Subject: Robot arm for our rental cells

We rent small assembly cells to factories and training workshops. Hirers run them hard and set them up roughly. We need a six-axis jointed robot arm with an air gripper, 300 a year.

It must handle a 2.3 kg part up to 25 mm wide. The tool flange must reach 800 mm from the shoulder axis, and the waist must turn through at least 280°. No axis may be slower than 45°/s, and the three wrist axes must reach 200°/s. It must come back to a taught point within 0.2 mm. If power fails, the arm must not drop and the part must stay gripped. The rooms are dry but dusty, with some oil about. Two people lift the arm onto its stand with a small hoist, so keep it under 65 kg.

It has to fit what we own:
- The stand has four M10 threads on a 364 mm circle. Its edge lies 250 mm behind the centre, and cables may hang over it.
- Our tools bolt on with four M5 screws on a 41.3 mm circle and centre in a 25 mm recess.
- The cabinet has six 40 V motor amplifiers: three give 8.25 A peak behind 4 A fuses, three give 4.23 A peak behind 2 A fuses. There is also 24 V, and air at 6 bar.

The arm should cost us no more than 12,000 euros to build, without the cabinet, and tooling no more than 30,000 euros in all.

Our maker is a gear and machine shop with a foundry next door. It can't cut bevel gears, and only one large, slow milling machine there takes work longer than about 700 mm.

# The design

**1. What the joints must hold**

The worst pose is the arm stretched out level. The part then hangs 1.0 m from the shoulder: 2.3 × 9.81 × 1.0 = 23 N m. I allow 7.5 kg for forearm and wrist at 0.58 m, 43 N m, and 10 N m for the upper arm's imbalance. The shoulder needs about 76 N m, the elbow about 25 N m. The wrist carries part and gripper at up to 147 mm, at most 3.7 N m. The masses are estimates, to be weighed.

**2. Motors sit behind the joints they drive**

A large servo with brake weighs 3.1 kg. At the elbow it would add 3.1 × 9.81 × 0.43 = 13 N m to the shoulder's load. In the tail of the upper arm it helps to balance the arm instead. The price is a 255 mm shaft with two couplings.

The wrist motors stand on a bulkhead at the elbow for the same reason. In the wrist, their 1.9 kg would load the elbow with about 8 N m and make the wrist bulky. Three 5 mm shafts, 283 mm long, carry the drive forward. Their first whirling speed is about 7,300 rpm; they run at 2,900.

**3. Cut gears instead of bought reducers**

Six strain-wave reducers would be compact and free of backlash, but they'd take a large share of the 12,000 euros. The maker cuts spur gears daily, so every axis uses spurs, with bevels where the drive turns a corner. The five bevel pairs are bought as lapped sets.

The large motors give 0.26 N m/A, the small ones 0.09. Fuse current × constant × ratio, then the rating after losses:
- Waist: 4 × 0.26 × 62.6 = 65, rated 47 N m
- Shoulder: 4 × 0.26 × 108.1 = 112, rated 94 N m
- Elbow: 4 × 0.26 × 53.7 = 56, rated 43 N m
- Roll: 2 × 0.09 × 76.2 = 13.7, rated 11 N m
- Bend: 2 × 0.09 × 71.7 = 12.9, rated 9.5 N m
- Flange: 2 × 0.09 × 76.5 = 13.8, rated 10 N m

Shoulder, elbow and wrist exceed their needs; the waist lifts no weight and only has to accelerate the arm. With one axis moving at a time, the elbow's motor generates the most: at 122°/s, 0.26 × 114 rad/s = 29.7 V, which leaves room under 40 V.

**4. Taking the play out of the waist**

No weight loads the waist gears to one side, so their play would show at the tool. The motor pinion therefore drives two wheels, and their shafts both mesh with the 207-tooth waist gear. One path is stiff. The other contains a 4.5 mm torsion bar, wound to 4.3 N m. At the waist that is 4.3 × 207/18 = 49 N m, just above the rated 47. Above that the play can open, which I accept during hard acceleration.

At shoulder and elbow, the cross shaft runs in an eccentric cartridge with 0.5 mm throw. Turning it sets the spur mesh; a shim under the bevel wheel sets the other.

**5. Bearings far apart, or broad and hollow**

The waist turns on a welded steel tube in two 100 × 125 × 13 bearings, 504 mm apart. A 100 N m tilt puts only 200 N on each. Bearings 50 mm apart would see ten times that, and the column has to be tall anyway.

Shoulder and elbow each hang on a preloaded pair of angular-contact bearings round a hollow hub. The bores of 38 and 27 mm take the harness. Its 15 mm plugs pass through, so a trunk can be replaced without cutting wires.

**6. A wrist without wires**

Wires through three small axes would be the first thing a hirer breaks. Roll, bend and flange are driven by gears nested round the roll axis, and only two air hoses loop past outside. The input pinions of roll and bend have 13 teeth of module 0.3, so they run between bearings to keep the teeth parallel.

**7. Holding on when power fails**

The three large motors have 2.3 N m spring brakes. At the shoulder that is 2.3 × 108.1 = 249 N m against 76, at the elbow 2.3 × 53.7 = 124 against 25. Without a brake, the bend axis would sink onto its urethane pads and could catch a hand, so the three small motors have spring brakes too, of 0.2 N m. At the bend axis that is 0.2 × 71.7 = 14 N m against 3.7; roll and flange have slightly higher ratios. The motors themselves give 4.23 × 0.09 = 0.38 N m at peak, so a closing brake loads the fine teeth less than hard acceleration does. The price is 30 mm more motor and forearm tail, and about 0.5 kg.

The gripper valve grips without current, and a non-return valve keeps the air in. The 26 mm piston pulls with 288 N on its rod side. Links turn this into about 80 N at each pad, perhaps 60 after seal friction. Holding 23 N between two pads then needs a friction coefficient of 0.19 at rest. The usual factor of two for jolts makes that 0.38, more than oily rubber can promise. No gripper should therefore be hired out until its pads are shaped to lock the part in, which means a pair for each kind of part. Their shape has to be worked out from the hirer's part and tried on it; the model has flat pads.

**8. Materials and processes for 300 a year**

- **Column, gearbox, shoulder, gear cover, upper arm frame, forearm:** sand-cast A356. Dies for six castings this size would far exceed 30,000 euros. In iron, the column's 7 mm barrel alone would weigh 13 kg instead of 5. Castings get 1.1° draft, 3 mm inside corners and 2.5 mm machining stock.
- **Upper arm frame:** 757 mm long, so it is the one casting that needs the large machine. Each bearing seat is bored in one set-up with its pinion's cartridge bore.
- **Flat covers:** 5052 sheet, laser-cut, 2 mm thick; the forearm's small access plate is 1 mm.
- **Wrist housings:** milled 6061, with 7075 for roll hub and bend carrier.
- **Gears:** the three large ones are 42CrMo4 with induction-hardened teeth; most small ones are case-hardened 16MnCr5. When the brake closes, the shoulder pinion sees 249/0.117 = 2,130 N on a 16 mm face, about 280 MPa at the tooth root.
- **Bought:** servos, couplings, bearings, bevel sets, valve, connectors. The two harness junction blocks must be made to drawing.

**9. Cables and dust**

The three electrical sockets sit on a removable plate at the gearbox's back, 221 mm from the axis, so the cabinet's cables hang over the stand's edge. The harness runs under the waist gear, up the tube and through both hubs. Gears are greased, most bearings are shielded or sealed, and covers close on narrow gaps, but the upper arm's 11 mm sight hole and the gearbox's 4.5 mm winding port still need plugs.

**Assembly**

1. Weld the waist tube, grind its seats, screw it under the shoulder and lower it into the column.
2. Add lower bearing, gearbox, waist gear, closing plate and motor; wind the torsion bar through its port.
3. Build the upper arm with bearings and shoulder gear, hang it on the shoulder, then set the shoulder drive.
4. Build the wrist from the flange backward, picking shims on the way.
5. Fit the wrist to the forearm and clamp its couplings through the open side.
6. Join the elbow, then set its drive; the bevel wheel goes on last because it covers the cartridge screws.
7. Draw the trunks, close the covers, fit gripper and hoses, record encoder references.

For service, the waist motor lifts out with its pinion, and the outer cover opens both arm drives.

**Check against the brief**

- 2.3 kg part: met on calculated joint torque; grip **missed with flat pads**, to be tested with shaped ones.
- 25 mm width: met; 32 mm between the pads at their narrowest tilt, which leaves 3.5 mm a side for the raised edges of shaped ones.
- 800 mm reach: met, 921 mm.
- 280° waist: met, 320°.
- Speeds: met, 54°/s at the slowest axis and 228°/s at the slowest wrist axis.
- 0.2 mm return: to be tested. At full reach one encoder count is 0.09 mm at the waist and 0.11 mm at shoulder and elbow together, so little is left for play and bending, which must be worked out before release.
- Arm must not drop: met by calculation; spring brakes hold all six axes.
- Part stays gripped: **missed with flat pads**, as the closing brakes jolt the part; with shaped ones, to be tested for leakage over time.
- Under 65 kg: met by calculation at 55 to 58 kg; to be weighed. Lifting points for the hoist aren't in the model yet.
- Stand, tools and air: met; four 11 mm holes on 364 mm, four M5 on 41.3 mm round a 25 mm recess, and a gripper sized for 6 bar.
- Cabinet: met on voltage and fuse current. The six brakes take about 2 A at 24 V, to be checked against the cabinet's supply. The power trunk plug on the shoulder side is rated 6 A and sees the 8.25 A peaks, though behind 4 A fuses, so its heating is to be tested.
- Dust and oil: to be tested.
- Hard running: not shown; gear, bearing and brush life has to be worked out.
- Build cost and tooling: not costed; parts and patterns must be priced against both limits. Cut gears, sand castings and laser-cut covers serve them.

Other weak spots: a hard landing of the bend axis may load one small pinion bearing to about 1.4 times its static rating, so it needs checking afterwards, and a softer pad or a larger bearing must cure this before release. Roll and flange have no hard stops and rely on the controller, because a rigid stop would break their fine teeth. This stays open: an overrun could tear the air hoses, so both axes need cushioned stops or limit switches.

design.py (build123d, millimetres) builds the pieces and their assembly, and ends with product, the parts list, where each made piece names the folder of its shop programs. Its other words: bodies: what moves as one, the first standing still; joins: how the copies of a body hold; joints: a tree, each at 0 in the pose drawn; stops: copies that meet at the end of a range; loops: pins that close a linkage; couples: gears, screws, belts and cables; cables: drawn only; order: each copy with the way it comes from, and how far; show: about six seconds of the product at work; stands: false if it is held, hung or bolted down; mounted: what a wall, door or bench holds; edge: stands at a table's edge; yearly: how many are made in a year; spec: the ratings, loads, sizes and flows of such a product; drives: what moves each axis; tools: tool points with their payload; tolerances: datums, sizes and fits that matter, by piece. Part 1 of 6:

FILE: design.py
import math
from collections import namedtuple
from functools import cache

from build123d import *


Gear = namedtuple("Gear", "module teeth shift backlash", defaults=(0.04,))  # backlash in modules
Bearing = namedtuple("Bearing", "bore od width flange_d flange_t flange_z", defaults=(0, 0, 0))
CUT = Mode.SUBTRACT
CENTRE = [(0, 0)]


def polar(radius, angle, about=(0, 0)):
    return (about[0] + radius * math.cos(math.radians(angle)), about[1] + radius * math.sin(math.radians(angle)))


def ring(radius, count, start=0, about=(0, 0)):
    return [polar(radius, start + 360 * k / count, about) for k in range(count)]


def both(*spots):
    """Each spot and its twin across the x axis."""
    return [(x, side * y) for x, y in spots for side in (-1, 1)]


def centres(a, b):
    return a.module * ((a.teeth + b.teeth) / 2 + a.shift + b.shift)


def tip(gear):
    return gear.module * (gear.teeth + 2 + 2 * gear.shift)


# ---- Axes and pose
SHOULDER_HEIGHT, UPPER_LENGTH, FORE_LENGTH, ELBOW_OFFSET, FLANGE_FACE = 660.4, 431.8, 433.1, 20.3, 56.25
UPPER_MID, FORE_MID = 243.5, 150  # middles of the links, sideways from the waist axis
WAIST_ANGLE, SHOULDER_ANGLE, ELBOW_ANGLE, ROLL_ANGLE, BEND_ANGLE, FLANGE_ANGLE = 29, 6.7, -85.3, 81, -55, 117
WAIST_RANGE, SHOULDER_RANGE, ELBOW_RANGE = (-160, 160), (-45, 225), (-142, 142)
ROLL_RANGE, BEND_RANGE, FLANGE_RANGE = (-110, 170), (-100, 100), (-266, 266)

# ---- Shop sizes
EDGE, DRAFT, STOCK, CAST_FILLET = 0.3, 1.1, 2.5, 3  # edge break and lead-in; draft; machining stock; inside corners
CORED_UNDER, PAD_DEPTH = 8, 7  # a cored hole against its bore; most that is milled off a pad
SLIP, TIGHT = 0.04, 0.02  # taken off a spigot; added to a pressed one
DOWEL_TIGHT, DOWEL_FREE = -0.02, 0.03  # reamed holes against the pin
BONDED = 0.05  # play of a hardened wheel on its flatted shaft, filled with retaining compound
PRELOAD, NIP, END_PLAY = 0.02, 0.1, 0.15  # a spacer's extra length, faced to suit; a ring stands proud under its retainer; a shaft floats
PITCH = {2: 0.4, 3: 0.5, 4: 0.7, 5: 0.8, 6: 1, 8: 1.25, 10: 1.5}
CLEAR = {2: 2.4, 3: 3.4, 4: 4.5, 5: 5.5, 6: 6.6, 8: 9, 10: 11}
PRESSURE_ANGLE, FINE_BACKLASH = 20, 0.12  # module 0.3 teeth are thinned so that their centres may close by 0.1

# ---- Gears. Ratios: waist 62.61, shoulder 108.1, elbow 53.71, roll 76.21, bend 71.71, flange 76.49
WAIST_MOTOR_PINION, WAIST_WHEEL = Gear(0.5, 18, 0.2), Gear(0.5, 98, -0.2)
WAIST_PINION, WAIST_BULL = Gear(1.25, 18, 0.2), Gear(1.25, 207, -0.2)
SHOULDER_BEVELS = (Gear(1, 12, 0.4), Gear(1, 111, -0.4))
SHOULDER_PINION, SHOULDER_BULL = Gear(1.25, 16, 0.3), Gear(1.25, 187, -0.3)
ELBOW_BEVELS = (Gear(0.8, 14, 0.4), Gear(0.8, 101, -0.4))
ELBOW_PINION, ELBOW_BULL = Gear(1, 18, 0.3), Gear(1, 134, -0.3)
INPUT_PINION, ROLL_WHEEL, BEND_WHEEL = (Gear(0.3, teeth, shift, FINE_BACKLASH) for teeth, shift in ((13, 0.4), (92, -0.4), (99, -0.4)))
ROLL_PINION, ROLL_BULL = Gear(0.5, 13, 0.4), Gear(0.5, 140, -0.4)
REAR_SUN, FRONT_SUN, FLANGE_WHEEL = (Gear(0.3, teeth, shift, FINE_BACKLASH) for teeth, shift in ((72, 0), (45, 0.25), (66, 0.25)))
WRIST_BEVELS = (Gear(0.6, 12, 0.4), Gear(0.6, 113, -0.4))
FINAL_BEVELS = (Gear(0.7, 13, 0.4), Gear(0.7, 72, -0.4))
SHOULDER_FACE, ELBOW_FACE, WRIST_FACE, FINAL_FACE = 12, 10, 7, 8  # face widths of the bevel sets

# ---- Bearings
WAIST_BEARING, SHOULDER_BEARING, ELBOW_BEARING = Bearing(100, 125, 13), Bearing(80, 100, 10), Bearing(60, 78, 10)
SHOULDER_LIP_D, ELBOW_LIP_D = SHOULDER_BEARING.od - 6, ELBOW_BEARING.od - 5  # shoulders for the outer rings
ROLL_BEARING, BEND_BEARING, CARRIER_BEARING = Bearing(50, 66, 8), Bearing(25, 41, 8), Bearing(40, 50, 6)
B6002NR, F6900, F6801 = Bearing(15, 32, 9, 36.7, 1.1, 2.1), Bearing(10, 22, 6, 25, 1.5), Bearing(12, 21, 5, 23, 1.1)
F6901, F626, F625 = Bearing(12, 24, 6, 26.5, 1.5), Bearing(6, 19, 6, 22, 1.5), Bearing(5, 16, 5, 18, 1)
F695, F685, B685 = Bearing(5, 13, 4, 15, 1), Bearing(5, 11, 5, 12.5, 1), Bearing(5, 11, 5)
B3202, F6802, B633, MF93 = Bearing(15, 35, 15.9), Bearing(15, 24, 5, 26, 1.1), Bearing(3, 13, 5), Bearing(3, 9, 2.5, 10.2, 0.6)
BORE_MINUS = 0.01  # an inner ring's grip on its k5 seat, drawn on the ring
SLIDING, TIP_LEAD = 0.02, 0.6  # taken off a journal that enters its bearing out of sight, and its lead-in
NEEDLE_BEARING_BORE = 8  # shaft diameter, inside the needles
NEEDLE_BEARING_OD = 12  # outside diameter, once pressed in
NEEDLE_SEAT = NEEDLE_BEARING_OD - 0.03  # R7, for a drawn cup in light metal
NEEDLE_BEARING_L = 8  # width
NEEDLE_BEARING_NEEDLE = 1.5  # needle diameter
NEEDLE_BEARING_N = 15  # needles
NEEDLE_BEARING_WALL = 0.5  # cup wall
CIRCLIP_T, CIRCLIP_GROOVE, CIRCLIP_SLOT = 1, 14.3, 1.1  # DIN 471, for a shaft of 15
CIRCLIP_BACK, CIRCLIP_LUG, CIRCLIP_LUG_W, CIRCLIP_HOLE, CIRCLIP_GAP = 2.2, 3.6, 3.4, 1.7, 3.3

# ---- Servo units: z runs back from the mounting face
SERVO_D, SERVO_FLANGE, SERVO_FLANGE_T, SERVO_PILOT, SERVO_SHAFT, SERVO_SHAFT_L = 77, 78, 4, 40, 10, 23
BRAKE_END, STATOR_END, ENCODER_END, POT_END, POT_D = 16, 106, 141, 158, 47.5
BRUSH_Z, BRUSH_ANGLE, BRUSH_D, BRUSH_DEPTH = 95, -79, 11, 4
SERVO_SPOTS = ring(44, 4, 45)
SMALL_D, SMALL_PILOT, SMALL_SHAFT, SMALL_SHAFT_L = 42, 16, 5, 20
SMALL_STATOR_END, SMALL_BRAKE_END, SMALL_ENCODER_END, SMALL_POT_END = 66, 96, 118, 132
SMALL_SPOTS = ring(15, 4, 45)
Coupling = namedtuple("Coupling", "bore d gap end")  # a hub reaches from gap to end, measured from the coupling's middle
LARGE_COUPLING, SMALL_COUPLING = Coupling(SERVO_SHAFT, 25, 3, 18), Coupling(SMALL_SHAFT, 16, 2.5, 12.5)
ROLL_COUPLING = Coupling(SMALL_SHAFT, 19, 2.5, 14)  # the roll shaft runs at 6.7 degrees, the other two at 3 and 1.2
FLAT = 0.5  # depth of a driving flat

# ---- Base: z up from the foot, the gearbox toward -x
BASE_R, RIM_H, CONE_R, CONE_LOW, CONE_HIGH, COLUMN_R, COLUMN_TOP = 165, 38, 158, 46, 66, 84.5, 576
COLUMN_WALL, RIM_WALL = 7, 9
LUG_CIRCLE, LUG_R, LUG_TOP = 182, 16, 37
LUG_SPOTS = ring(LUG_CIRCLE, 4, 45)
ANCHOR_DEPTH = 10.5  # of the bolts in the stand's top
RIB_R, RIB_W, GUSSET_TOP, GUSSET_R, SHORT_GUSSET_R = 91, 9, 112, 151, 103
CLOSING_R, CLOSING_T, TONGUE_W = 159, 8, 100
RECESS_PLAY, NOTCH_PLAY = 0.3, 1.5  # round the cut closing plate and the cast gearbox
RECESS_D = 2 * (CLOSING_R + RECESS_PLAY)
CLOSING_SPOTS = [polar(150, a) for a in (-150, -90, -30, 30, 90, 150)]
CLOSING_DOWELS = [polar(150, a) for a in (-144, 144)]
LOWER_BEARING_Z, UPPER_BEARING_Z, UPPER_BOSS_D = 41, 545, 146
WAIST_FLOAT = 0.6  # the lower outer ring finds its own height, as the welded tube's length scatters
SADDLE_GAP, SADDLE_SCREW_Y, SADDLE_FOOT = (20, 8.7), 15.5, 2  # harness saddles
BASE_SADDLES, ARM_SADDLE, ARM_SADDLE_Z = [(-115, -1.5), (-40, -1.5)], (158, 4.5), 221
WAIST_STOP_R, WAIST_STOP_ANGLE, WAIST_STOP_Z = 102, 217, 64
WAIST_STOP = polar(WAIST_STOP_R, WAIST_STOP_ANGLE)
STOP_POST_D, STOP_POST_H, STOP_BOSS_Z, STOP_BOSS_FACE, STOP_RING_D, STOP_RING_H = 16, 10, 49, 24, 32, 9  # two urethane rings meet 2 degrees past the range
BOX_BACK, BOX_FRONT, BOX_NOSE, BOX_W, BOX_CORNER, BOX_CEILING, BOX_TOP = -218, -105, -71, 110, 34, 83, 100
BOX_WALL, STOP_WAY_D, STOP_WAY_Z, GEAR_ROOM_D, GEAR_ROOM_Z = 5, 240, 49, 265, 40
BOX_SPOTS, BOX_DOWELS = both((-205, 42), (-169, 42)), both((-187, 42))
WAIST_MOTOR = (-159, 0)
SOCKET_PLATE_W, SOCKET_PLATE_T, SOCKET_PLATE_SPOTS = 106, 3, [(y, z) for y in (-45, 45) for z in (12, 88)]
POWER_SOCKET, SIGNAL_SOCKET = (-20, 22.5), (0, 54)  # y and z on the gearbox's back
MOTOR_SOCKET, AIR_INLET = (10, 22.5), (28, 33)
POWER_SPOTS, SIGNAL_SPOTS, MOTOR_SOCKET_SPOTS = ring(16, 4, 45), [(-28, 0), (28, 0)], both((0, 12.5))
POWER_D, SIGNAL_BODY, MOTOR_SOCKET_D = 20, (44, 18), 13
MOTOR_PLUG_D, MOTOR_PLUG_LEAD_Z = 17, 17
IDLER_R, IDLER_REACH = centres(WAIST_PINION, WAIST_BULL), centres(WAIST_MOTOR_PINION, WAIST_WHEEL)
IDLER_X = (IDLER_R**2 + WAIST_MOTOR[0] ** 2 - IDLER_REACH**2) / (2 * WAIST_MOTOR[0])
IDLER_SPOTS = both((IDLER_X, -math.sqrt(IDLER_R**2 - IDLER_X**2)))  # stiff shaft and torsion shaft
IDLER_LOW, IDLER_HIGH, IDLER_SEAT = CLOSING_T + F6900.flange_t, BOX_CEILING - F6900.flange_t, 12
ANVIL_WAY = 15  # an anvil backs each head bearing's inner ring while its shaft is pressed in; the motor's flange closes both holes
WAIST_TEETH, IDLER_TEETH, MOTOR_TEETH = (22, 38), (21, 39), (49.5, 67.5)
STIFF_WHEEL_TEETH, TORSION_WHEEL_TEETH, MOTOR_SET_Z = (59, 67), (50, 58), 85
CROSS_PIN, WHEEL_PIN_Z, WHEEL_HUB_D, IDLER_FOOT_D = 4, 72, 24, 13
BAR_HEAD, BAR_D, BAR_WAIST, BAR_PIN_Z, LEVER_Z, LEVER_L = 7, 4.5, (23, 58), 15, 66, 28  # the torsion bar and the pin that it is wound by
TORSION_HUB_D, TORSION_HUB_FLATS, WINDING_R, QUILL_END, LEVER_WAYS = 32, 21, 10, 72, (5.2, 7)  # the lever swings in holes of quill and wheel
WINDING_PORT, WINDING_PORT_D = (IDLER_X - WINDING_R, LEVER_Z), 4.5
PINION_POST_SPIGOT, PINION_POST_Z = 12, 5.5
WAIST_WEB_Z, WAIST_PILOT = 33, 70
WAIST_GEAR_SPOTS, WAIST_GEAR_DOWEL = ring(42, 6), [polar(42, 30)]
WAIST_PIN = [polar(WAIST_STOP_R, WAIST_STOP_ANGLE - 180)]
TUBE_D, TUBE_WALL, TUBE_LOW, TUBE_HIGH, TUBE_SPIGOT = 90, 2.5, 64, 538, 10
NECK_Z, NECK_FLOOR, NECK_PILOT, JOURNAL_FLANGE_Z = 577, 590, 80, 569
NECK_SPOTS, NECK_DOWEL = ring(65, 6), [polar(65, 30)]

# ---- Shoulder and links: x along the link, y toward its lower edge, z sideways from the waist axis
BARREL_R, BARREL_FRONT, BARREL_END, BARREL_FLANGE_R, NECK_BLEND, SHEET = 82.5, -104, 168, 92.5, 12, 2
BARREL_WALL, BARREL_END_WALL, BARREL_LIP_R = 5, 16, 70.5
CAP_SPOTS = ring(77, 3, -90)
NAME_PLATE_AT, NAME_PLATE_SIZE = (0, -57), (73, 21, 1)
COVER_R, COVER_FACE, COVER_BORE_R, COVER_ROUND, COVER_WALL, LOBE_R = 129, 162, 94, 14, 4, 26
LOBE_FACE = COVER_FACE - 1.5
COVER_SPOTS, COVER_LUG_R, COVER_LUG_Z = ring(132, 6), 6.5, 177
COVER_BUMP, BUMP_R, BUMP_H = polar(106, 149), 10, 7
UPPER_NEAR, UPPER_FAR = 197, 290
FRAME_NEAR, FRAME_FAR = UPPER_NEAR + SHEET, UPPER_FAR - SHEET
TAIL_R, UPPER_HALF, TAPER_X, NOSE_R, NOSE_HALF = 230, 155, 10, 95, 68
FRAME_WALL, FRAME_FLOOR, FRAME_BOSS = 4.5, 204, 211  # wall at the open side; tops of floor and bosses
SEAM_W, SEAM_DEPTH, SIGHT_HOLE, SIGHT_HOLE_D = 3, 0.8, (378, 225), 11  # the seam where the edges taper; x and z of the hole in the lower edge
EDGE_SPOTS = [(-223, 0), *both((-183, 127), (-144, 148), (-10, 148), (200, 114), (320, 92.5))]
NOSE_SPOTS = both((496, 60))
JUNCTION_SPOTS = [(241, 10), (261, 4.5)]
JUNCTION_AT, JUNCTION_SIZE, JUNCTION_PLUGS, FRAME_RIB_TOP = (251, -12), (40, 60, 26), [(251, -28), (251, 0)], 220
PLUG_SIZE, PLUG_DEPTH = (18, 12, 14), 6
JUNCTION_X = (JUNCTION_AT[0] - JUNCTION_SIZE[0] / 2, JUNCTION_AT[0] + JUNCTION_SIZE[0] / 2)
TRUNK_PLUG_D, TRUNK_PLUG_L, TRUNK_NOSE_D = 15, 30, 12  # a plug passes the elbow bush beside the other trunk
TRUNK_Y, TRUNK_Z = ((-11, 6), (-30, -13)), 226  # power and signal sockets toward the shoulder and toward the elbow
ELBOW = (UPPER_LENGTH, 0)
DRIVE_Y, SERVO_X, SERVO_PLATE_T = 41, -54, 10
POST_Z, EAR_Z, MOTOR_RELIEF_Z = 226, 244, 204.2
POST_SPOTS, POST_DOWELS = both((SERVO_X + SERVO_PLATE_T / 2, 92)), both((SERVO_X + SERVO_PLATE_T / 2, 104))
SHOULDER_CROSS = (math.sqrt(centres(SHOULDER_PINION, SHOULDER_BULL) ** 2 - DRIVE_Y**2), -DRIVE_Y)
ELBOW_CROSS = (UPPER_LENGTH - math.sqrt(centres(ELBOW_PINION, ELBOW_BULL) ** 2 - DRIVE_Y**2), DRIVE_Y)
SHOULDER_TEETH, SHOULDER_WEB_Z, SHOULDER_PILOT = (BARREL_END, 184), 173, 44
SHOULDER_BEARING_Z, SHOULDER_HUB_END, SHOULDER_CLAMP_Z = (176.5, 193), 203, 208
SHOULDER_SPOTS, SHOULDER_DOWEL = ring(32, 6), [polar(46, 30)]
HOUSING_R, HOUSING_FLANGE_Z = 69, 190
HOUSING_FACE = FRAME_NEAR - NIP  # the housing clamps the outer rings before it meets the frame
STACK_BAND = 0.02  # plus or minus on the three lengths that set that nip
HOUSING_SPOTS = [polar(62, a) for a in range(-120, 121, 40)]
TOOLING_HOLES = [[(x, -y), (x, y)] for x, y in ((-120, 112), (40, 110), (190, 95), (265, 62))]  # the frame is screwed down by these for milling
ELBOW_PIN, SHOULDER_PIN, ELBOW_BUFFER_D, SHOULDER_BUFFER_D = 10, 12, 23, 28  # the pins carry the buffers
StopBlock = namedtuple("StopBlock", "r width half_angle height screw_angle")  # on a bull gear; the buffer meets it 3 degrees past the range
SHOULDER_BLOCK, ELBOW_BLOCK = StopBlock(90, 24, 33, 23, 22), StopBlock(48, 20, 21.5, 12, 11)
SHOULDER_STOP, SHOULDER_STOP_TOP, ELBOW_STOP, ELBOW_STOP_TOP = [polar(SHOULDER_BLOCK.r, 90)], 219, [polar(ELBOW_BLOCK.r, 0, ELBOW)], 230
SHOULDER_WAY, ELBOW_WAY = 38, 27  # bores for the harness
CARTRIDGE_D, CARTRIDGE_FLANGE_D, CARTRIDGE_FLANGE_T, ECCENTRIC = 40, 56, 4, 0.5
CARTRIDGE_SCREW_R, CARTRIDGE_SWING = 24, 40  # a cross shaft moves 0.32 each way along its bevel pinion, and 0.12 at most across it
CARTRIDGE_Z, SHOULDER_CARTRIDGE_FOOT, ELBOW_CARTRIDGE_FOOT = 238, 185.5, 210
SHOULDER_MOUNTING, ELBOW_MOUNTING = 58, 43  # cone apex to the bevel pinion's shoulder
BEVEL_BORE, BEVEL_HUB, KEY, KEY_L, KEY_Z = 12, (0.6, 15.6), 4, 12, 251
WHEEL_SHIM, SHIM_ROOM = 1, 0.5  # a shim of 0.6 to 1.4 under each bevel wheel sets its backlash; the shaft's steps stand back for it
BLOCK_L, BLOCK_W, BLOCK_FOOT_W, BLOCK_FOOT_L, BLOCK_FOOT_T, BLOCK_SEAT_Z, BLOCK_SCREW_Y = 66, 30, 56, 20, 12, 224, 22
BLOCK_SLIDE, BLOCK_FLOAT = 0.55, 0.15  # a pinion block follows its cross shaft so far each way, along and across
FORE_NEAR, FORE_BACK, FORE_FAR = 107, 192.5, 193
ELBOW_TEETH, ELBOW_WEB_Z, ELBOW_PILOT, ELBOW_WELL_R, ELBOW_WELL_Z = (200, 208.3), 197, 32, 70, 210
ELBOW_BEARING_Z, ELBOW_HUB_END, ELBOW_CLAMP_Z, ELBOW_RETAINER_T = (213, 228), 238, 242, 3
ELBOW_SPOTS, RETAINER_SPOTS = ring(23.5, 6), ring(43.5, 4, 12)
FORE_TAIL = ((-104, 97.3), (-153.5, -5), (-122, -82.7))
FORE_END_HALF, FORE_WALL, FORE_BOSS_Z, END_WALL_T = 43.5, 4, 182, 7
COUPLING_ROOM_Z = 186
BULKHEAD_X, BULKHEAD_T = 12, 8
BULKHEAD_MID = BULKHEAD_X + BULKHEAD_T / 2
BULKHEAD_SPOTS, FORE_SPOTS = [(BULKHEAD_MID, y) for y in (-47, 1, 48)], [(271, -59.5), (271, 29)]
PRY_NOTCH_D, PRY_NOTCH_DEPTH, PRY_NOTCH_Y = 6, 2, 38  # a notch near each corner of the cover's wrist end
BULKHEAD_FEET, ELBOW_DOWEL = both((BULKHEAD_MID, 58)), [(BULKHEAD_MID, 40)]
SMALL_SERVO_Y = (38, -5, -48)  # roll, bend and flange motors
ACCESS_CENTRE, ACCESS_L, ACCESS_W, ACCESS_ANGLE, ACCESS_T = (84, -7), 117, 65, -2.5, 1
ACCESS_SPOTS = [(63, 19), (70, 18.5), (105, 16), (112, 15.5), (81, -34.5)]
COVER_LUG_X = (-94, 322)  # side screws of the forearm cover
GREASE_X, GREASE_Z = 240, (141, 152)  # the two screw plugs in the lower wall
SPOT_FACE_D, SPOT_FACE_DEPTH, GREASE_PAD_W = 10.2, 0.8, 16  # their heads bear on cut seats; a pad inside keeps the wall as thick
COVER_LUG, LUG_SEAT, LUG_SEAT_Z = 10, 4.8, 121  # the lugs behind them; how far in their milled seats lie, and reach
OUTLET_X, OUTLET_Z = 236, (132, 142)
UNION_END = 11  # how far an air union reaches in
FORE_JUNCTION_AT, FORE_JUNCTION_SIZE, FORE_PLUGS = (88, -6), (46, 60, 15), [(77, 14), (77, -24), (99, -27)]
FORE_JUNCTION_SPOTS = [(77, -5), (101, 14)]
VALVE_AT, VALVE_SIZE, VALVE_Z = (170, -20), (56, 26, 15), 185
VALVE_SPOTS = [(VALVE_AT[0] + dx, VALVE_AT[1]) for dx in (-8, 14)]

# ---- Wrist base and roll drive: z runs back from the wrist centre
WRIST_W, WRIST_CORNER, WRIST_FRONT, WRIST_BACK, WRIST_EDGE = 86, 5, 40, 77, 1.2
CLIP_SPOTS, CLIP_DEPTH = [(-13.5, 54.5), (-3, 57)], 4.5  # x and z of two blind M3 on the cover side, for a hose clip
FORE_END = FORE_LENGTH - WRIST_BACK - 0.2  # the wrist seats on its input plate alone
FOOT_Z, FOOT_BACK, FOOT_W = 35, 39.5, 74
ROLL_BEARING_Z, ROLL_HUB_END, WRIST_WALL_Z, ROLL_PILOT, ROLL_WEB = 42, 56, 58, 49, (57.2, 61)
INPUT_PLATE_W, INPUT_PLATE_BACK, INPUT_BOSS_BACK = 79, 89, 96
ROLL_INPUT_RECESS, REAR_BUSH_RECESS, SUN_RECESS = 6, 1.5, 3.5
INPUT_BOSS_AT, INPUT_BOSS_SIZE = (2.5, -2.5), (68, 37)  # it reaches through the forearm's end wall
ROLL_TEETH, BEND_TEETH, FLANGE_TEETH, SUN_TEETH, INPUT_TEETH = (59.4, 68.4), (61.5, 66), (66.4, 69.1), (66.4, 69.5), (69.5, 74.5)
ROLL_INPUT_TEETH, BEND_INPUT_BEARING_Z, SUN_NOSE, SUN_BORE = (72.3, 76.6), 75, 10, 5.8
HUB_BEARING_Z, WALL_BEARING_Z = ROLL_HUB_END + F695.flange_t, WRIST_WALL_Z + F625.flange_t
PLATE_BEARING_Z = (WRIST_BACK - F695.flange_t, INPUT_BOSS_BACK + F695.flange_t)
SUN_BEARING_Z = (WRIST_BACK - F6802.flange_t, INPUT_BOSS_BACK - SUN_RECESS + F6802.flange_t)
BEND_TIP_Z, ROLL_TIP_Z = HUB_BEARING_Z - B633.width, INPUT_TEETH[0]  # front faces of the bearings at the input pinions' tips
INPUT_END = PLATE_BEARING_Z[1] + SMALL_COUPLING.end - SMALL_COUPLING.gap - 0.5
BEVEL_OFFSET = centres(INPUT_PINION, BEND_WHEEL)
BEVEL_SPOTS = both((0, BEVEL_OFFSET))
ROLL_IDLER_ANGLE = -45
ROLL_IDLER = polar(centres(ROLL_PINION, ROLL_BULL), ROLL_IDLER_ANGLE)
BUSH_WALL, BUSH_L, BUSH_THROW, BUSH_KEY, BUSH_SET_Z = 1.5, 6.5, 0.3, 2, (53.5, 83)  # the roll shaft's eccentric bushes
BUSH_AT = polar(BUSH_THROW, ROLL_IDLER_ANGLE - 90, ROLL_IDLER)
INPUT_SPOTS = [(ROLL_IDLER[0], ROLL_IDLER[1] + centres(INPUT_PINION, ROLL_WHEEL)), (0, 0), (-centres(REAR_SUN, REAR_SUN), 0)]
BRACKET_L, BRACKET_W, BRACKET_FOOT_Y = 35, 12, 6  # it carries the roll input's tip
BRACKET_SPOT, BRACKET_DOWELS = (0, 18.5), [(0, 11.5), (0, 25.5)]  # from the roll input
ROLL_RETAINER_SPOTS, INPUT_PLATE_SPOTS, INPUT_PLATE_DOWELS = ring(46, 4, 45), ring(45, 4, 45)[:3], [(21, 35), (-21, -35)]
WRIST_SCREW_Z, WRIST_BACK_SCREW_X, WRIST_SIDE_SCREW_Y = 83, 11, 20
ROLL_GEAR_SPOTS, ROLL_GEAR_DOWELS = both((-15.5, 8), (15.5, 8)), [(-18.5, 0), (18.5, 0)]
DOWEL_SLOT = (4, 3 + SLIDING)  # length and width
CHEEK_SPOT, CHEEK_DOWEL = (29, 31), (29, 19)
BEND_BUFFER_SPOTS, BEND_BUFFER_SIZE, BEND_BUFFER_CORNER, BEND_BUFFER_T = ring(16, 2), (13, 28), 3, 4
BUFFER_POCKET_Z, BUFFER_PLAY = FOOT_Z + 3.5, 0.2
BEND_STOP_ANGLE = BEND_RANGE[1] + 0.7  # here a land at each end of the carrier's sector lies flat on its buffer

# ---- Bend axis: z runs outward from the wrist centre along it
CHEEK_R, CHEEK_IN, CHEEK_OUT, CHEEK_EDGE = 40, 12.3, 40, 1
CHEEK_ROOM_R, CHEEK_ROOM_Z, BEND_BEARING_Z, CARRIER_BEARING_Z = 34.4, 30, 30, 20
CARRIER_HALF, CARRIER_R, CARRIER_SECTOR, CARRIER_COVE, NOSE_W, NOSE_TOP = 12, 39.5, 63, 5.5, 26, 45.9
SHROUD_R = 34.7  # carrier and cap close the slot all round, 0.3 from cheeks and hub
DRUM_R, DRUM_HALF, RING_SEAT_R, CARRIER_ROOM_D, CARRIER_CEILING = 26.3, 19.5, 23, 51.5, 10.2
JOURNAL_BACK, JOURNAL_COLLAR_D, JOURNAL_HEAD_Z = 18, 43, 22.8  # the carrier's steel journal on the cross side, and the seat of its screws
JOURNAL_SPOTS, JOURNAL_DOWEL = [(-8.5, -13.2), (8.5, -13.2)], [(0, -16)]
FINAL_WHEEL_ROOM_R, FINAL_WHEEL_WAY, FINAL_PINION_WAY, WINDOW_CORNER = 26, (-8.6, -1.5), 7, 1.8  # the journal's windows for the final bevels
M3_COUNTERBORE = 6.2
CARRIER_CAP_Z, CARRIER_CAP_SPOTS, CARRIER_CAP_LAND, CAP_POCKET = -7, [(-29, 0), (29, 0)], 2.5, 15
RING_WEB, RING_BORE, RING_SCREW_R, CROSS_HUB_D = (26.5, 29.5), 30, 20, 48
BEND_RING_SPOTS, RING_DOWEL = [polar(RING_SCREW_R, a) for a in (180, 240, 300, 360)], [(0, -RING_SCREW_R)]
CROSS_RING_SPOTS = both(polar(RING_SCREW_R, 30), polar(RING_SCREW_R, 150))
SHIM, THIN_SHIM = 0.5, 0.2  # each bevel mesh of the wrist is set by a shim, picked to suit

# ---- Tool flange and gripper: z runs out from the wrist centre, the fingers open along x
FLANGE_D, FLANGE_T, FLANGE_RECESS, FLANGE_RECESS_T = 50, 6, 25, 2.5
FLANGE_SPOTS = ring(41.3 / 2, 4, 45)
FINAL_WHEEL_Z, FINAL_HUB_D, FINAL_HUB_END, FLANGE_FLATS = 3.6, 18, -13, 10  # the wheel's long hub is bonded on two flats
CYLINDER_D, CYLINDER_FOOT_Z, CYLINDER_END = 32, 59.25, 82
PISTON_D, ROD_D, BORE_END, PLUG_END, PLUG_COLLAR_D, PLUG_COLLAR_T = 26, 8, 78, 60.5, 29, 0.8
STROKE, OVERTRAVEL = 10.2, 0.3  # the pads meet before the piston lands
SEAL_CORD, SEAL_DEPTH, SEAL_W, PLUG_SEAL_Z, PISTON_SEAL_Z, ROD_SEAL_Z = 1.5, 1.25, 2, 58.7, 75, 80
PORTS = ((62.5, 98), (77.5, 70))  # z and angle of the two air ports
PORT_WASHER_T = 0.5  # a sealing washer under each fitting keeps its tip out of the bore
YOKE_OUTLINE, YOKE_T, YOKE_WEB_Z = ((43, 76), (48, 95), (24, 108)), 20, 85
YOKE_SPOTS, HEAD_Z, HEAD_L, SEAL_LEAD = [(-18, 0), (18, 0)], 76, 43, 0.6  # the cylinder's head and its ears; lead-in for an O-ring
FINGER_PIVOT, FINGER_PIN, CROSSHEAD_PIN, FINGER_TIP_SCREW = (42, 92), (24, 109), (14.5, 99.2), (25, 149)
FINGER_OUTLINE = ((19, 105), (39, 86), (47, 87), (49, 113), (26, 158.5), (22.2, 149.5), (22.2, 133), (19, 127))
SHOE_L, SHOE_W, SHOE_T, SHOE_EYE_R, PAD_T = 16, 17.5, 2, 3, 1.5  # a shoe swivels on each tip screw, so that its pad lies flat
SHOE_ANGLE, TOOL_POINT = 20, 135
FINGER_T, TONGUE_T, LINK_T, LINK_W, SIDE_PLAY = 12, 6, 2.5, 7, 0.1
PIVOT_D, LINK_PIN_D = 5, 3
LINK_L = math.dist(FINGER_PIN, CROSSHEAD_PIN)
ROD_END = CROSSHEAD_PIN[1] - LINK_W / 2


# ---- Features. Each works on the BuildPart that is open.
def steps(start, *runs):
    """Corners (radius, z) of a stepped diameter: each run is a diameter and the z at which it ends."""
    corners = []
    for d, end in runs:
        corners += [(d / 2, start), (d / 2, end)]
        start = end
    return corners


def sliding_tip(bearing, start, end):
    """Corners of a shaft's end that slides into a bearing; its lead-in lies ahead of start."""
    d = bearing.bore - SLIDING
    return [(d / 2 - TIP_LEAD, start - TIP_LEAD), *steps(start, (d, end))]


def section(outside, inside=0, edge=EDGE):
    """Half section of a turned piece, its outer edges broken. inside: a plain bore's diameter, or its steps."""
    if not isinstance(inside, list):
        inside = steps(outside[0][1], (inside, outside[-1][1]))
    corners, broken = [Vector(p) for p in outside + inside[::-1]], []
    for before, here, after in zip(corners[-1:] + corners, corners, corners[1:] + corners):
        a, b = here - before, after - here
        size = min(edge, 0.4 * a.length, 0.4 * b.length)
        if here.X > 0 and a.cross(b).Z > 0 and abs(a.dot(b)) < 1e-9 and size and min(a.length, b.length) > 0.45:
            broken += [here - a.normalized() * size, here + b.normalized() * size]
        else:
            broken.append(here)
    return [(p.X, p.Y) for p in broken]


def outline(corners, radius=0):
    """A polygon, with rounded corners if a radius is given."""
    corners = list(corners)
    if sum(a[0] * b[1] - a[1] * b[0] for a, b in zip(corners, corners[1:] + corners)) < 0:
        corners.reverse()
    with BuildSketch() as shape:
        Polygon(*corners, align=None)
        if radius:
            fillet(shape.vertices(), radius)
    return shape.sketch


def discs(spots, d):
    with BuildSketch() as shape:
        with Locations(*spots):
            Circle(d / 2)
    return shape.sketch


def oblong(x0, x1, y0, y1, radius=0):
    return outline([(x0, y0), (x1, y0), (x1, y1), (x0, y1)], radius)


def pad(centre, length, width, radius=0):
    return oblong(centre[0] - length / 2, centre[0] + length / 2, centre[1] - width / 2, centre[1] + width / 2, radius)


def prism(shape, z0, z1, mode=Mode.ADD, on=Plane.XY, draft=0, round_end=0):
    """Extrudes a sketch from z0 to z1; with draft it narrows that way, and round_end rounds the far edges."""
    way = on.z_dir * math.copysign(1, z1 - z0)
    with BuildPart() as body:
        for face in (on.offset(z0).location * shape).faces():
            extrude(face if face.normal_at().dot(way) > 0 else -face, abs(z1 - z0), taper=draft)
        if round_end:
            fillet(body.edges().group_by(Axis((0, 0, 0), way))[-1], round_end)
    add(body.part, mode=mode)


def turn(corners, spots=CENTRE, mode=Mode.ADD, on=Plane.XY, radius=0):
    """Revolves a half section about z at each spot."""
    with BuildPart() as body:
        revolve(Plane.XZ * outline(corners, radius), Axis.Z)
    add([on.location * Pos(*spot) * body.part for spot in spots], mode=mode)


def drill(spots, d, z0, z1, on=Plane.XY):
    turn(steps(z0, (d, z1)) + [(0, z1), (0, z0)], spots, CUT, on)


def seat(spots, d, mouth, end, on=Plane.XY, through=False):
    """A reamed or bored hole with a lead-in at its mouth, or at both ends."""
    lead = math.copysign(EDGE, end - mouth)
    far = [(d / 2, end - lead), (d / 2 + EDGE, end)] if through else [(d / 2, end)]
    turn([(0, mouth), (d / 2 + EDGE, mouth), (d / 2, mouth + lead), *far, (0, end)], spots, CUT, on)


def tap(spots, size, mouth, end, on=Plane.XY):
    """A blind thread, with its core hole two pitches deeper."""
    floor = end + math.copysign(2 * PITCH[size], end - mouth)
    turn(steps(mouth, (size, end), (round(size - PITCH[size], 2), floor)) + [(0, floor), (0, mouth)], spots, CUT, on)


def countersink(spots, size, mouth, end, on=Plane.XY, sunk=0):
    """A clearance hole for an ISO 10642 head, which may lie sunk under the mouth."""
    head, hole = 1.12 * size + sunk, CLEAR[size] / 2
    turn([(0, mouth), (head, mouth), (hole, mouth + math.copysign(head - hole, end - mouth)), (hole, end), (0, end)], spots, CUT, on)


def saddle_spots(*saddles):
    return [(x, y + side * SADDLE_SCREW_Y) for x, y in saddles for side in (-1, 1)]


def block_spots(block):
    return both(polar(block.r, 180 - block.screw_angle))


def flat(d, z0, z1):
    """A driving flat on the +x side of a shaft."""
    prism(oblong(d / 2 - FLAT, d, -d / 2, d / 2), z0, z1, CUT)


def d_shape(d):
    with BuildSketch() as shape:
        Circle(d / 2)
        add(oblong(d / 2 - FLAT, d, -d, d), mode=CUT)
    return shape.sketch


def gables(z0, z1, reach, side):
    """Trims both ends to a low roof, so that they draw from a parting through the axis. side: the plane of axis and pull."""
    rise = reach * math.tan(math.radians(DRAFT))
    prism(outline([(-reach, z0), (0, z0 - rise), (reach, z0), (reach, z1), (0, z1 + rise), (-reach, z1)]), -2 * reach, 2 * reach, Mode.INTERSECT, side)


def cored(body, room):
    with BuildPart() as casting:
        add(body)
        add(room, mode=CUT)
    return casting.part


def half_tooth(gear, pitch_r, r):
    """Half the angle that an involute tooth takes at radius r."""
    pressure = math.radians(PRESSURE_ANGLE)
    thickness = gear.module * (math.pi / 2 + 2 * gear.shift * math.tan(pressure) - gear.backlash)
    there = math.acos(min(pitch_r * math.cos(pressure) / r, 1))
    return thickness / (2 * pitch_r) + math.tan(pressure) - pressure - math.tan(there) + there


def hob(gear, z0, z1):
    """Cuts the gaps of a spur gear; a tooth stands on +x."""
    pitch_r, top = gear.module * gear.teeth / 2, tip(gear) / 2
    radii = [top + gear.module * depth for depth in (-2.25, -1.1, 0.1)]
    rim = []
    for k in range(gear.teeth):
        for side in (-1, 1):
            rim.append([polar(r, 360 * k / gear.teeth + side * math.degrees(half_tooth(gear, pitch_r, r))) for r in radii[::-side]])
    edges = [e for flank, after in zip(rim, rim[1:] + rim) for e in (Edge.make_three_point_arc(*flank), Edge.make_line(flank[-1], after[0]))]
    gaps = Face(Wire.make_circle(top + 1), Wire.combine(edges))
    add(Pos(0, 0, z0) * Solid.extrude(gaps, (0, 0, z1 - z0)), mode=CUT, clean=False)


def bevel_teeth(gear, mate, length):
    """Leaves straight bevel teeth on a blank; the cone's apex is the origin, and a tooth stands on +x."""
    cone, pitch_r = math.atan2(gear.teeth, mate.teeth), gear.module * gear.teeth / 2
    back_r = pitch_r / math.cos(cone)
    heights = [gear.module * (gear.shift + h) for h in ((-1.25, 1) if gear.teeth > mate.teeth else (-1.25, -0.7, -0.2, 0.4, 1))]
    rays = []
    for k in range(gear.teeth):
        for side in (-1, 1):
            for h in heights[::-side]:
                spread = (pitch_r + h * math.cos(cone)) / (pitch_r / math.tan(cone) - h * math.sin(cone))
                rays.append(polar(spread, 360 * k / gear.teeth + side * math.degrees(half_tooth(gear, back_r, back_r + h)) / math.cos(cone)))
    near, far = ([Vector(x, y, 1) * z for x, y in rays] for z in (0.5, length + 1))
    sides = [[near[k - 1], near[k], far[k], far[k - 1]] for k in range(len(rays))]
    add(Solid(Shell([Face(Wire.make_polygon(corners)) for corners in (near[::-1], far, *sides)])), mode=Mode.INTERSECT, clean=False)


# ---- Base and waist
BOX_BACK_FACE = Plane.YZ.offset(BOX_BACK)  # x, y: the base's y, z; z runs into the gearbox


def gearbox_outline(grow=0, back=BOX_BACK):
    with BuildSketch() as shape:
        add(oblong(back, BOX_FRONT + grow, -BOX_W / 2 - grow, BOX_W / 2 + grow))
        fillet(shape.vertices().group_by(Axis.X)[-1], BOX_CORNER + grow)
        fillet(shape.vertices().group_by(Axis.X)[0], 6)
    return shape.sketch


def closing_outline(grow=0):
    with BuildSketch() as shape:
        Circle(CLOSING_R + grow)
        add(oblong(BOX_BACK + 4 - grow, 0, -TONGUE_W / 2 - grow, TONGUE_W / 2 + grow, 7))
    return shape.sketch


def column_rib(reach):
    """A round-edged rib on +x that widens into a gusset at its foot."""
    foot, top = CONE_LOW - 2, COLUMN_TOP + 2 * STOCK
    slope = (GUSSET_TOP - foot) / (GUSSET_R - RIB_R)
    toe = [(reach, foot + slope * (GUSSET_R - reach))] if reach < GUSSET_R else []
    with BuildPart() as rib:
        side = outline([(COLUMN_R - 4, foot), (reach, foot), *toe, (RIB_R, GUSSET_TOP), (RIB_R, top), (COLUMN_R - 4, top)])
        prism(side, -RIB_W, RIB_W, on=Plane.XZ)
        lean = math.tan(math.radians(DRAFT))
        prism(outline([(x, s * (RIB_W / 2 - (x - RIB_R) * lean)) for x, s in ((0, -1), (BASE_R, -1), (BASE_R, 1), (0, 1))]), 0, top, Mode.INTERSECT)
        fillet([e for e in rib.edges() if abs(e.center().Y) > 1 and e.center().X > COLUMN_R and foot + 1 < e.center().Z < top - 1], 3)
        x, y = COLUMN_R + CAST_FILLET - 0.4, RIB_W / 2 + CAST_FILLET - 0.1
        with BuildSketch(mode=Mode.PRIVATE) as root:  # blend into the column
            add(oblong(COLUMN_R - 2, x, -y, y))
            add(discs(both((x, y)), 2 * CAST_FILLET), mode=CUT)
        prism(root.sketch, foot, top)
    return rib.part


@cache
def column_body():
    """The column's outside as cast, solid."""
    with BuildPart() as body:
        turn([(0, -3 * STOCK), (BASE_R, -3 * STOCK), (BASE_R, RIM_H + 1), (CONE_R + 1, RIM_H + 2), (CONE_R, CONE_LOW), (COLUMN_R, CONE_HIGH),
              (COLUMN_R, COLUMN_TOP + 2 * STOCK), (0, COLUMN_TOP + 2 * STOCK)], on=Plane.XY.rotated((0, 0, 90)))
        for z, radius in ((CONE_HIGH, 5), (CONE_LOW, 3), (RIM_H + 1, 2)):
            fillet([e for e in body.edges().filter_by(GeomType.CIRCLE) if abs(e.arc_center.Z - z) < 1e-3], radius)
        for angle in (0, 90, 180, 270):
            add(Rot(0, 0, angle) * column_rib(SHORT_GUSSET_R if angle == 180 else GUSSET_R))
        with BuildSketch(mode=Mode.PRIVATE) as lugs:
            Circle(BASE_R - 1)
            with PolarLocations(LUG_CIRCLE - LUG_R, 4, 45):
                SlotCenterToCenter(2 * LUG_R, 2 * LUG_R)
            fillet([v for v in lugs.vertices() if abs(v.Y) > 1 and math.hypot(v.X, v.Y) < BASE_R], 7)
            Circle(CONE_R - 2, mode=CUT)
        prism(lugs.sketch, -3 * STOCK, LUG_TOP)
        gables(-STOCK, COLUMN_TOP + STOCK - 1.5, BASE_R + 1, Plane.YZ)
        x, y = WAIST_STOP
        prism(outline([(x - 11, y - 11), (x + 11, y - 11), (x + 12, y + 40), (x - 12, y + 40)], 10), CONE_LOW, WAIST_STOP_Z)
        prism(gearbox_outline(NOTCH_PLAY - STOCK), -3 * STOCK, CONE_HIGH, CUT)
    return body.part


@cache
def column_room():
    """What the main core leaves hollow."""
    bore, hole, rim = COLUMN_R - COLUMN_WALL, (WAIST_BEARING.od - CORED_UNDER) / 2, BASE_R - RIM_WALL
    low, high = LOWER_BEARING_Z - STOCK, UPPER_BEARING_Z + WAIST_BEARING.width + STOCK
    with BuildPart() as room:
        with BuildSketch(Plane.XZ) as half:
            add(outline([(0, -10), (rim, -10), (rim, RIM_H + 1), (hole + 12, CONE_HIGH - 4), (hole + 11, low), (hole, low), (hole, CONE_HIGH - 4),
                         (bore, CONE_HIGH + 14), (bore, UPPER_BEARING_Z - 12), (hole, UPPER_BEARING_Z - 4), (hole, high), (bore, high),
                         (bore, COLUMN_TOP + 10), (0, COLUMN_TOP + 10)]))
            fillet([v for v in half.vertices() if 0 < v.Y < COLUMN_TOP], CAST_FILLET)
        revolve(axis=Axis.Z)
        prism(discs(CLOSING_SPOTS + CLOSING_DOWELS, 16), CLOSING_T - STOCK, CONE_LOW, CUT)
        prism(discs([WAIST_STOP], 20), STOP_BOSS_Z - STOCK, WAIST_STOP_Z, CUT)
    return room.part

@cache
def column_casting():
    return cored(column_body(), column_room())


def make_column():
    upper_mouth = UPPER_BEARING_Z + WAIST_BEARING.width
    with BuildPart() as column:
        add(column_casting())
        prism(discs(CENTRE, 3 * BASE_R), 0, COLUMN_TOP, Mode.INTERSECT)
        drill(CENTRE, RECESS_D, 0, CLOSING_T)
        prism(gearbox_outline(NOTCH_PLAY), 0, CONE_HIGH, CUT)
        drill(CENTRE, WAIST_BEARING.od + 20, RIM_H - 2, LOWER_BEARING_Z)
        seat(CENTRE, WAIST_BEARING.od, LOWER_BEARING_Z, LOWER_BEARING_Z + WAIST_BEARING.width + WAIST_FLOAT)
        drill(CENTRE, UPPER_BOSS_D, upper_mouth, COLUMN_TOP)
        seat(CENTRE, WAIST_BEARING.od, upper_mouth, UPPER_BEARING_Z)
        drill(LUG_SPOTS, CLEAR[10], 0, CONE_LOW)
        tap(CLOSING_SPOTS, 5, CLOSING_T, CLOSING_T + 14)
        seat(CLOSING_DOWELS, 5 + DOWEL_TIGHT, CLOSING_T, CLOSING_T + 10)
        drill([WAIST_STOP], STOP_BOSS_FACE, RIM_H, STOP_BOSS_Z)
        drill([WAIST_STOP], CLEAR[10], RIM_H, CONE_HIGH)
    return column.part


def make_closing_plate():
    with BuildPart() as plate:
        prism(closing_outline(), 0, CLOSING_T)
        countersink(CLOSING_SPOTS + BOX_SPOTS, 5, 0, CLOSING_T)
        seat(CLOSING_DOWELS + BOX_DOWELS, 5 + DOWEL_FREE, CLOSING_T, 0)
        seat(IDLER_SPOTS, F6900.od, CLOSING_T, 0)
        seat([WAIST_MOTOR], PINION_POST_SPIGOT, CLOSING_T, PINION_POST_Z)
        countersink([WAIST_MOTOR], 8, 0, CLOSING_T)
        drill(saddle_spots(*BASE_SADDLES), 3, 0, CLOSING_T)
    return plate.part


@cache
def gearbox_casting():
    """Parted under its overhanging top."""
    back = BOX_BACK - STOCK - 1
    with BuildPart() as casting:
        prism(gearbox_outline(back=back), BOX_CEILING, -STOCK, draft=DRAFT)
        with BuildSketch(mode=Mode.PRIVATE) as top:
            add(oblong(back, BOX_NOSE, -BOX_W / 2, BOX_W / 2))
            Circle(COLUMN_R + 2, mode=CUT)
            Rectangle(2 * SHORT_GUSSET_R + 4, RIB_W + 4, mode=CUT)
            fillet([v for v in top.vertices() if v.X > back + 1], 2.5)
            fillet(top.vertices().group_by(Axis.X)[0], 6)
        prism(top.sketch, BOX_CEILING, BOX_TOP + STOCK, draft=DRAFT)
        with BuildSketch(mode=Mode.PRIVATE) as room:
            add(gearbox_outline(-BOX_WALL - 1.5, BOX_BACK + BOX_WALL))
            for side in (-1, 1):
                add(oblong(BOX_BACK, BOX_SPOTS[-1][0] + 7, side * (BOX_SPOTS[-1][1] - 6), side * BOX_W), mode=CUT)
            fillet([v for v in room.vertices() if v.X < BOX_SPOTS[-1][0] + 8], 5.5)
        prism(room.sketch, -STOCK, BOX_CEILING - STOCK, CUT, draft=DRAFT, round_end=CAST_FILLET)
    return casting.part


def socket_window():
    """Lets in the three sockets, wired, and the ends of their screws."""
    return outline([(-35, 7), (21, 7), (21, 42), (33, 42), (33, 67), (-35, 67)], 5.5)


def make_gearbox():
    with BuildPart() as box:
        add(gearbox_casting())
        prism(oblong(BOX_BACK, 0, -BOX_W, BOX_W), 0, BOX_TOP, Mode.INTERSECT)
        prism(closing_outline(RECESS_PLAY), 0, CLOSING_T, CUT)
        drill(CENTRE, GEAR_ROOM_D, 0, GEAR_ROOM_Z)
        drill(CENTRE, STOP_WAY_D, 0, STOP_WAY_Z)  # way of the stop pin
        drill(IDLER_SPOTS, F6900.flange_d + 3, BOX_CEILING - 2 * STOCK, BOX_CEILING)
        seat(IDLER_SPOTS, F6900.od, BOX_CEILING, BOX_CEILING + F6900.width)
        drill(IDLER_SPOTS, ANVIL_WAY, BOX_CEILING, BOX_TOP)
        seat([WAIST_MOTOR], SERVO_PILOT, BOX_TOP, BOX_TOP - 4)
        drill([WAIST_MOTOR], 24, BOX_TOP, BOX_CEILING - 2 * STOCK)
        tap([(WAIST_MOTOR[0] + x, y) for x, y in SERVO_SPOTS], 5, BOX_TOP, BOX_TOP - 10)
        drill([WINDING_PORT], WINDING_PORT_D, BOX_W / 2 - 2 * BOX_WALL, BOX_W / 2, Plane.XZ)
        tap(BOX_SPOTS, 5, CLOSING_T, CLOSING_T + 14)
        seat(BOX_DOWELS, 5 + DOWEL_TIGHT, CLOSING_T, CLOSING_T + 10)
        through = BOX_WALL + 3
        prism(socket_window(), 0, through, CUT, BOX_BACK_FACE)
        tap(SOCKET_PLATE_SPOTS, 4, 0, 8.5, BOX_BACK_FACE)
        drill([AIR_INLET], 5, 0, through, BOX_BACK_FACE)
    return box.part


SOCKETS = ((POWER_SOCKET, POWER_SPOTS), (SIGNAL_SOCKET, SIGNAL_SPOTS), (MOTOR_SOCKET, MOTOR_SOCKET_SPOTS))


def make_socket_plate():
    with BuildPart() as plate:
        prism(oblong(-SOCKET_PLATE_W / 2, SOCKET_PLATE_W / 2, 1, BOX_TOP, 2), 0, SOCKET_PLATE_T)
        drill([POWER_SOCKET], POWER_D + 0.5, 0, SOCKET_PLATE_T)
        prism(pad(SIGNAL_SOCKET, SIGNAL_BODY[0] + 1, SIGNAL_BODY[1] + 1, 3.5), 0, SOCKET_PLATE_T, CUT)
        drill([MOTOR_SOCKET], MOTOR_SOCKET_D + 0.5, 0, SOCKET_PLATE_T)
        drill([AIR_INLET], 12, 0, SOCKET_PLATE_T)
        drill([(y + dy, z + dz) for (y, z), spots in SOCKETS for dy, dz in spots], 3, 0, SOCKET_PLATE_T)
        countersink(SOCKET_PLATE_SPOTS, 4, 0, SOCKET_PLATE_T)
    return plate.part


def idler_section(wheel_z):
    """A waist pinion shaft, with a shoulder for its wheel."""
    return section(steps(IDLER_LOW - F6900.width, (F6900.bore, IDLER_LOW), (IDLER_FOOT_D, IDLER_TEETH[0]), (tip(WAIST_PINION), IDLER_TEETH[1]), (15, wheel_z),
                         (IDLER_SEAT - SLIP, IDLER_HIGH - END_PLAY), (F6900.bore, IDLER_HIGH + F6900.width)))


def cross_hole(d, z):
    drill([(0, z)], d, -TORSION_HUB_D, TORSION_HUB_D, Plane.YZ)


# The torsion shaft is a quill that takes the tooth forces, and its wheel turns freely on it. The torque goes from the wheel's two set screws
# through the lever pin, the bar and the bar pin. With all gears in mesh, both screws are run up to the lever through the gearbox's port and
# given three quarters of a turn: 2.8 degrees and 4.3 N m, which keeps the backlash shut up to the waist's rated torque.
BAR_ENDS = (BAR_PIN_Z - 5, LEVER_Z + 5)
STIFF_SHAFT = idler_section(STIFF_WHEEL_TEETH[0])
TORSION_SHAFT = idler_section(TORSION_WHEEL_TEETH[0])
TORSION_BAR = section([*steps(BAR_ENDS[0], (BAR_HEAD - 0.1, BAR_WAIST[0] - 4.5)), *steps(BAR_WAIST[0], (BAR_D, BAR_WAIST[1])),
                       *steps(BAR_WAIST[1] + 4.5, (BAR_HEAD - 0.1, BAR_ENDS[1]))], edge=0)


def make_stiff_shaft():
    with BuildPart() as shaft:
        turn(STIFF_SHAFT)
        cross_hole(CROSS_PIN + DOWEL_TIGHT, WHEEL_PIN_Z)
        hob(WAIST_PINION, *IDLER_TEETH)
    return shaft.part


def make_torsion_shaft():
    with BuildPart() as shaft:
        turn(TORSION_SHAFT)
        drill(CENTRE, BAR_HEAD, 0, QUILL_END)
        cross_hole(CROSS_PIN + DOWEL_TIGHT, BAR_PIN_Z)
        cross_hole(LEVER_WAYS[0], LEVER_Z)
        hob(WAIST_PINION, *IDLER_TEETH)
    return shaft.part


def make_torsion_bar():
    with BuildPart() as bar:
        turn(TORSION_BAR)
        cross_hole(CROSS_PIN + DOWEL_FREE, BAR_PIN_Z)
        cross_hole(CROSS_PIN + DOWEL_TIGHT, LEVER_Z)
    return bar.part


WAIST_WHEEL_BLANK = section(steps(STIFF_WHEEL_TEETH[0], (tip(WAIST_WHEEL), STIFF_WHEEL_TEETH[1]), (WHEEL_HUB_D, WHEEL_PIN_Z + 5)), IDLER_SEAT)
TORSION_WHEEL_BLANK = section(steps(TORSION_WHEEL_TEETH[0], (tip(WAIST_WHEEL), TORSION_WHEEL_TEETH[1]), (TORSION_HUB_D, LEVER_Z + 6), (15, IDLER_HIGH - END_PLAY)), IDLER_SEAT, 0.1)
WINDING_PLANES = [Plane((side * WINDING_R, side * CROSS_PIN / 2, LEVER_Z), x_dir=(1, 0, 0), z_dir=(0, side, 0)) for side in (-1, 1)]  # on the lever's flanks


def make_waist_wheel():
    with BuildPart() as wheel:
        turn(WAIST_WHEEL_BLANK)
        cross_hole(CROSS_PIN + DOWEL_TIGHT, WHEEL_PIN_Z)
        hob(WAIST_WHEEL, *STIFF_WHEEL_TEETH)
    return wheel.part


def make_torsion_wheel():
    with BuildPart() as wheel:
        turn(TORSION_WHEEL_BLANK)
        cross_hole(LEVER_WAYS[1], LEVER_Z)  # with its screws slack the wheel swings three teeth
        for side, plane in zip((-1, 1), WINDING_PLANES):
            prism(oblong(-TORSION_HUB_D, TORSION_HUB_D, side * TORSION_HUB_FLATS / 2, side * TORSION_HUB_D), LEVER_Z - 6, IDLER_HIGH, CUT)
            drill(CENTRE, 4, 0, TORSION_HUB_FLATS / 2, plane)
        hob(WAIST_WHEEL, *TORSION_WHEEL_TEETH)
    return wheel.part


POST_TOP = MOTOR_TEETH[0] - 1 - F626.flange_t
PINION_POST = section(steps(PINION_POST_Z + 0.3, (PINION_POST_SPIGOT - SLIP / 2, CLOSING_T), (25, CLOSING_T + 1.2), (18, POST_TOP - 9), (25, POST_TOP)),
                      steps(PINION_POST_Z + 0.3, (0, POST_TOP - F626.width), (F626.od - TIGHT / 2, POST_TOP)))  # N6: the bearing stays when the motor is drawn


def make_pinion_post():
    """Carries the free end of the motor pinion."""
    with BuildPart() as post:
        turn(PINION_POST)
        tap(CENTRE, 8, PINION_POST_Z + 0.3, PINION_POST_Z + 16)
    return post.part


STOP_POST = section(steps(0, (STOP_POST_D, STOP_POST_H)))


@cache
def make_waist_stop_pin():
    with BuildPart() as post:
        turn(STOP_POST)
        drill(CENTRE, 10, 0, STOP_POST_H)
    return post.part


PINION_TIP = sliding_tip(F626, POST_TOP + F626.flange_t - F626.width, MOTOR_TEETH[0])
MOTOR_PINION_BLANK = section(PINION_TIP + steps(MOTOR_TEETH[0], (tip(WAIST_MOTOR_PINION), MOTOR_TEETH[1]), (7.8, 71.5)) + steps(74.5, (13, 79), (20, 92)),
                             steps(PINION_TIP[0][1], (0, BOX_TOP - SERVO_SHAFT_L - 0.3), (SERVO_SHAFT + SLIP / 2, 92)))


def make_motor_pinion():
    with BuildPart() as pinion:
        turn(MOTOR_PINION_BLANK)
        hob(WAIST_MOTOR_PINION, *MOTOR_TEETH)
        drill([(0, MOTOR_SET_Z)], 5, 0, 11, Plane.YZ)
    return pinion.part
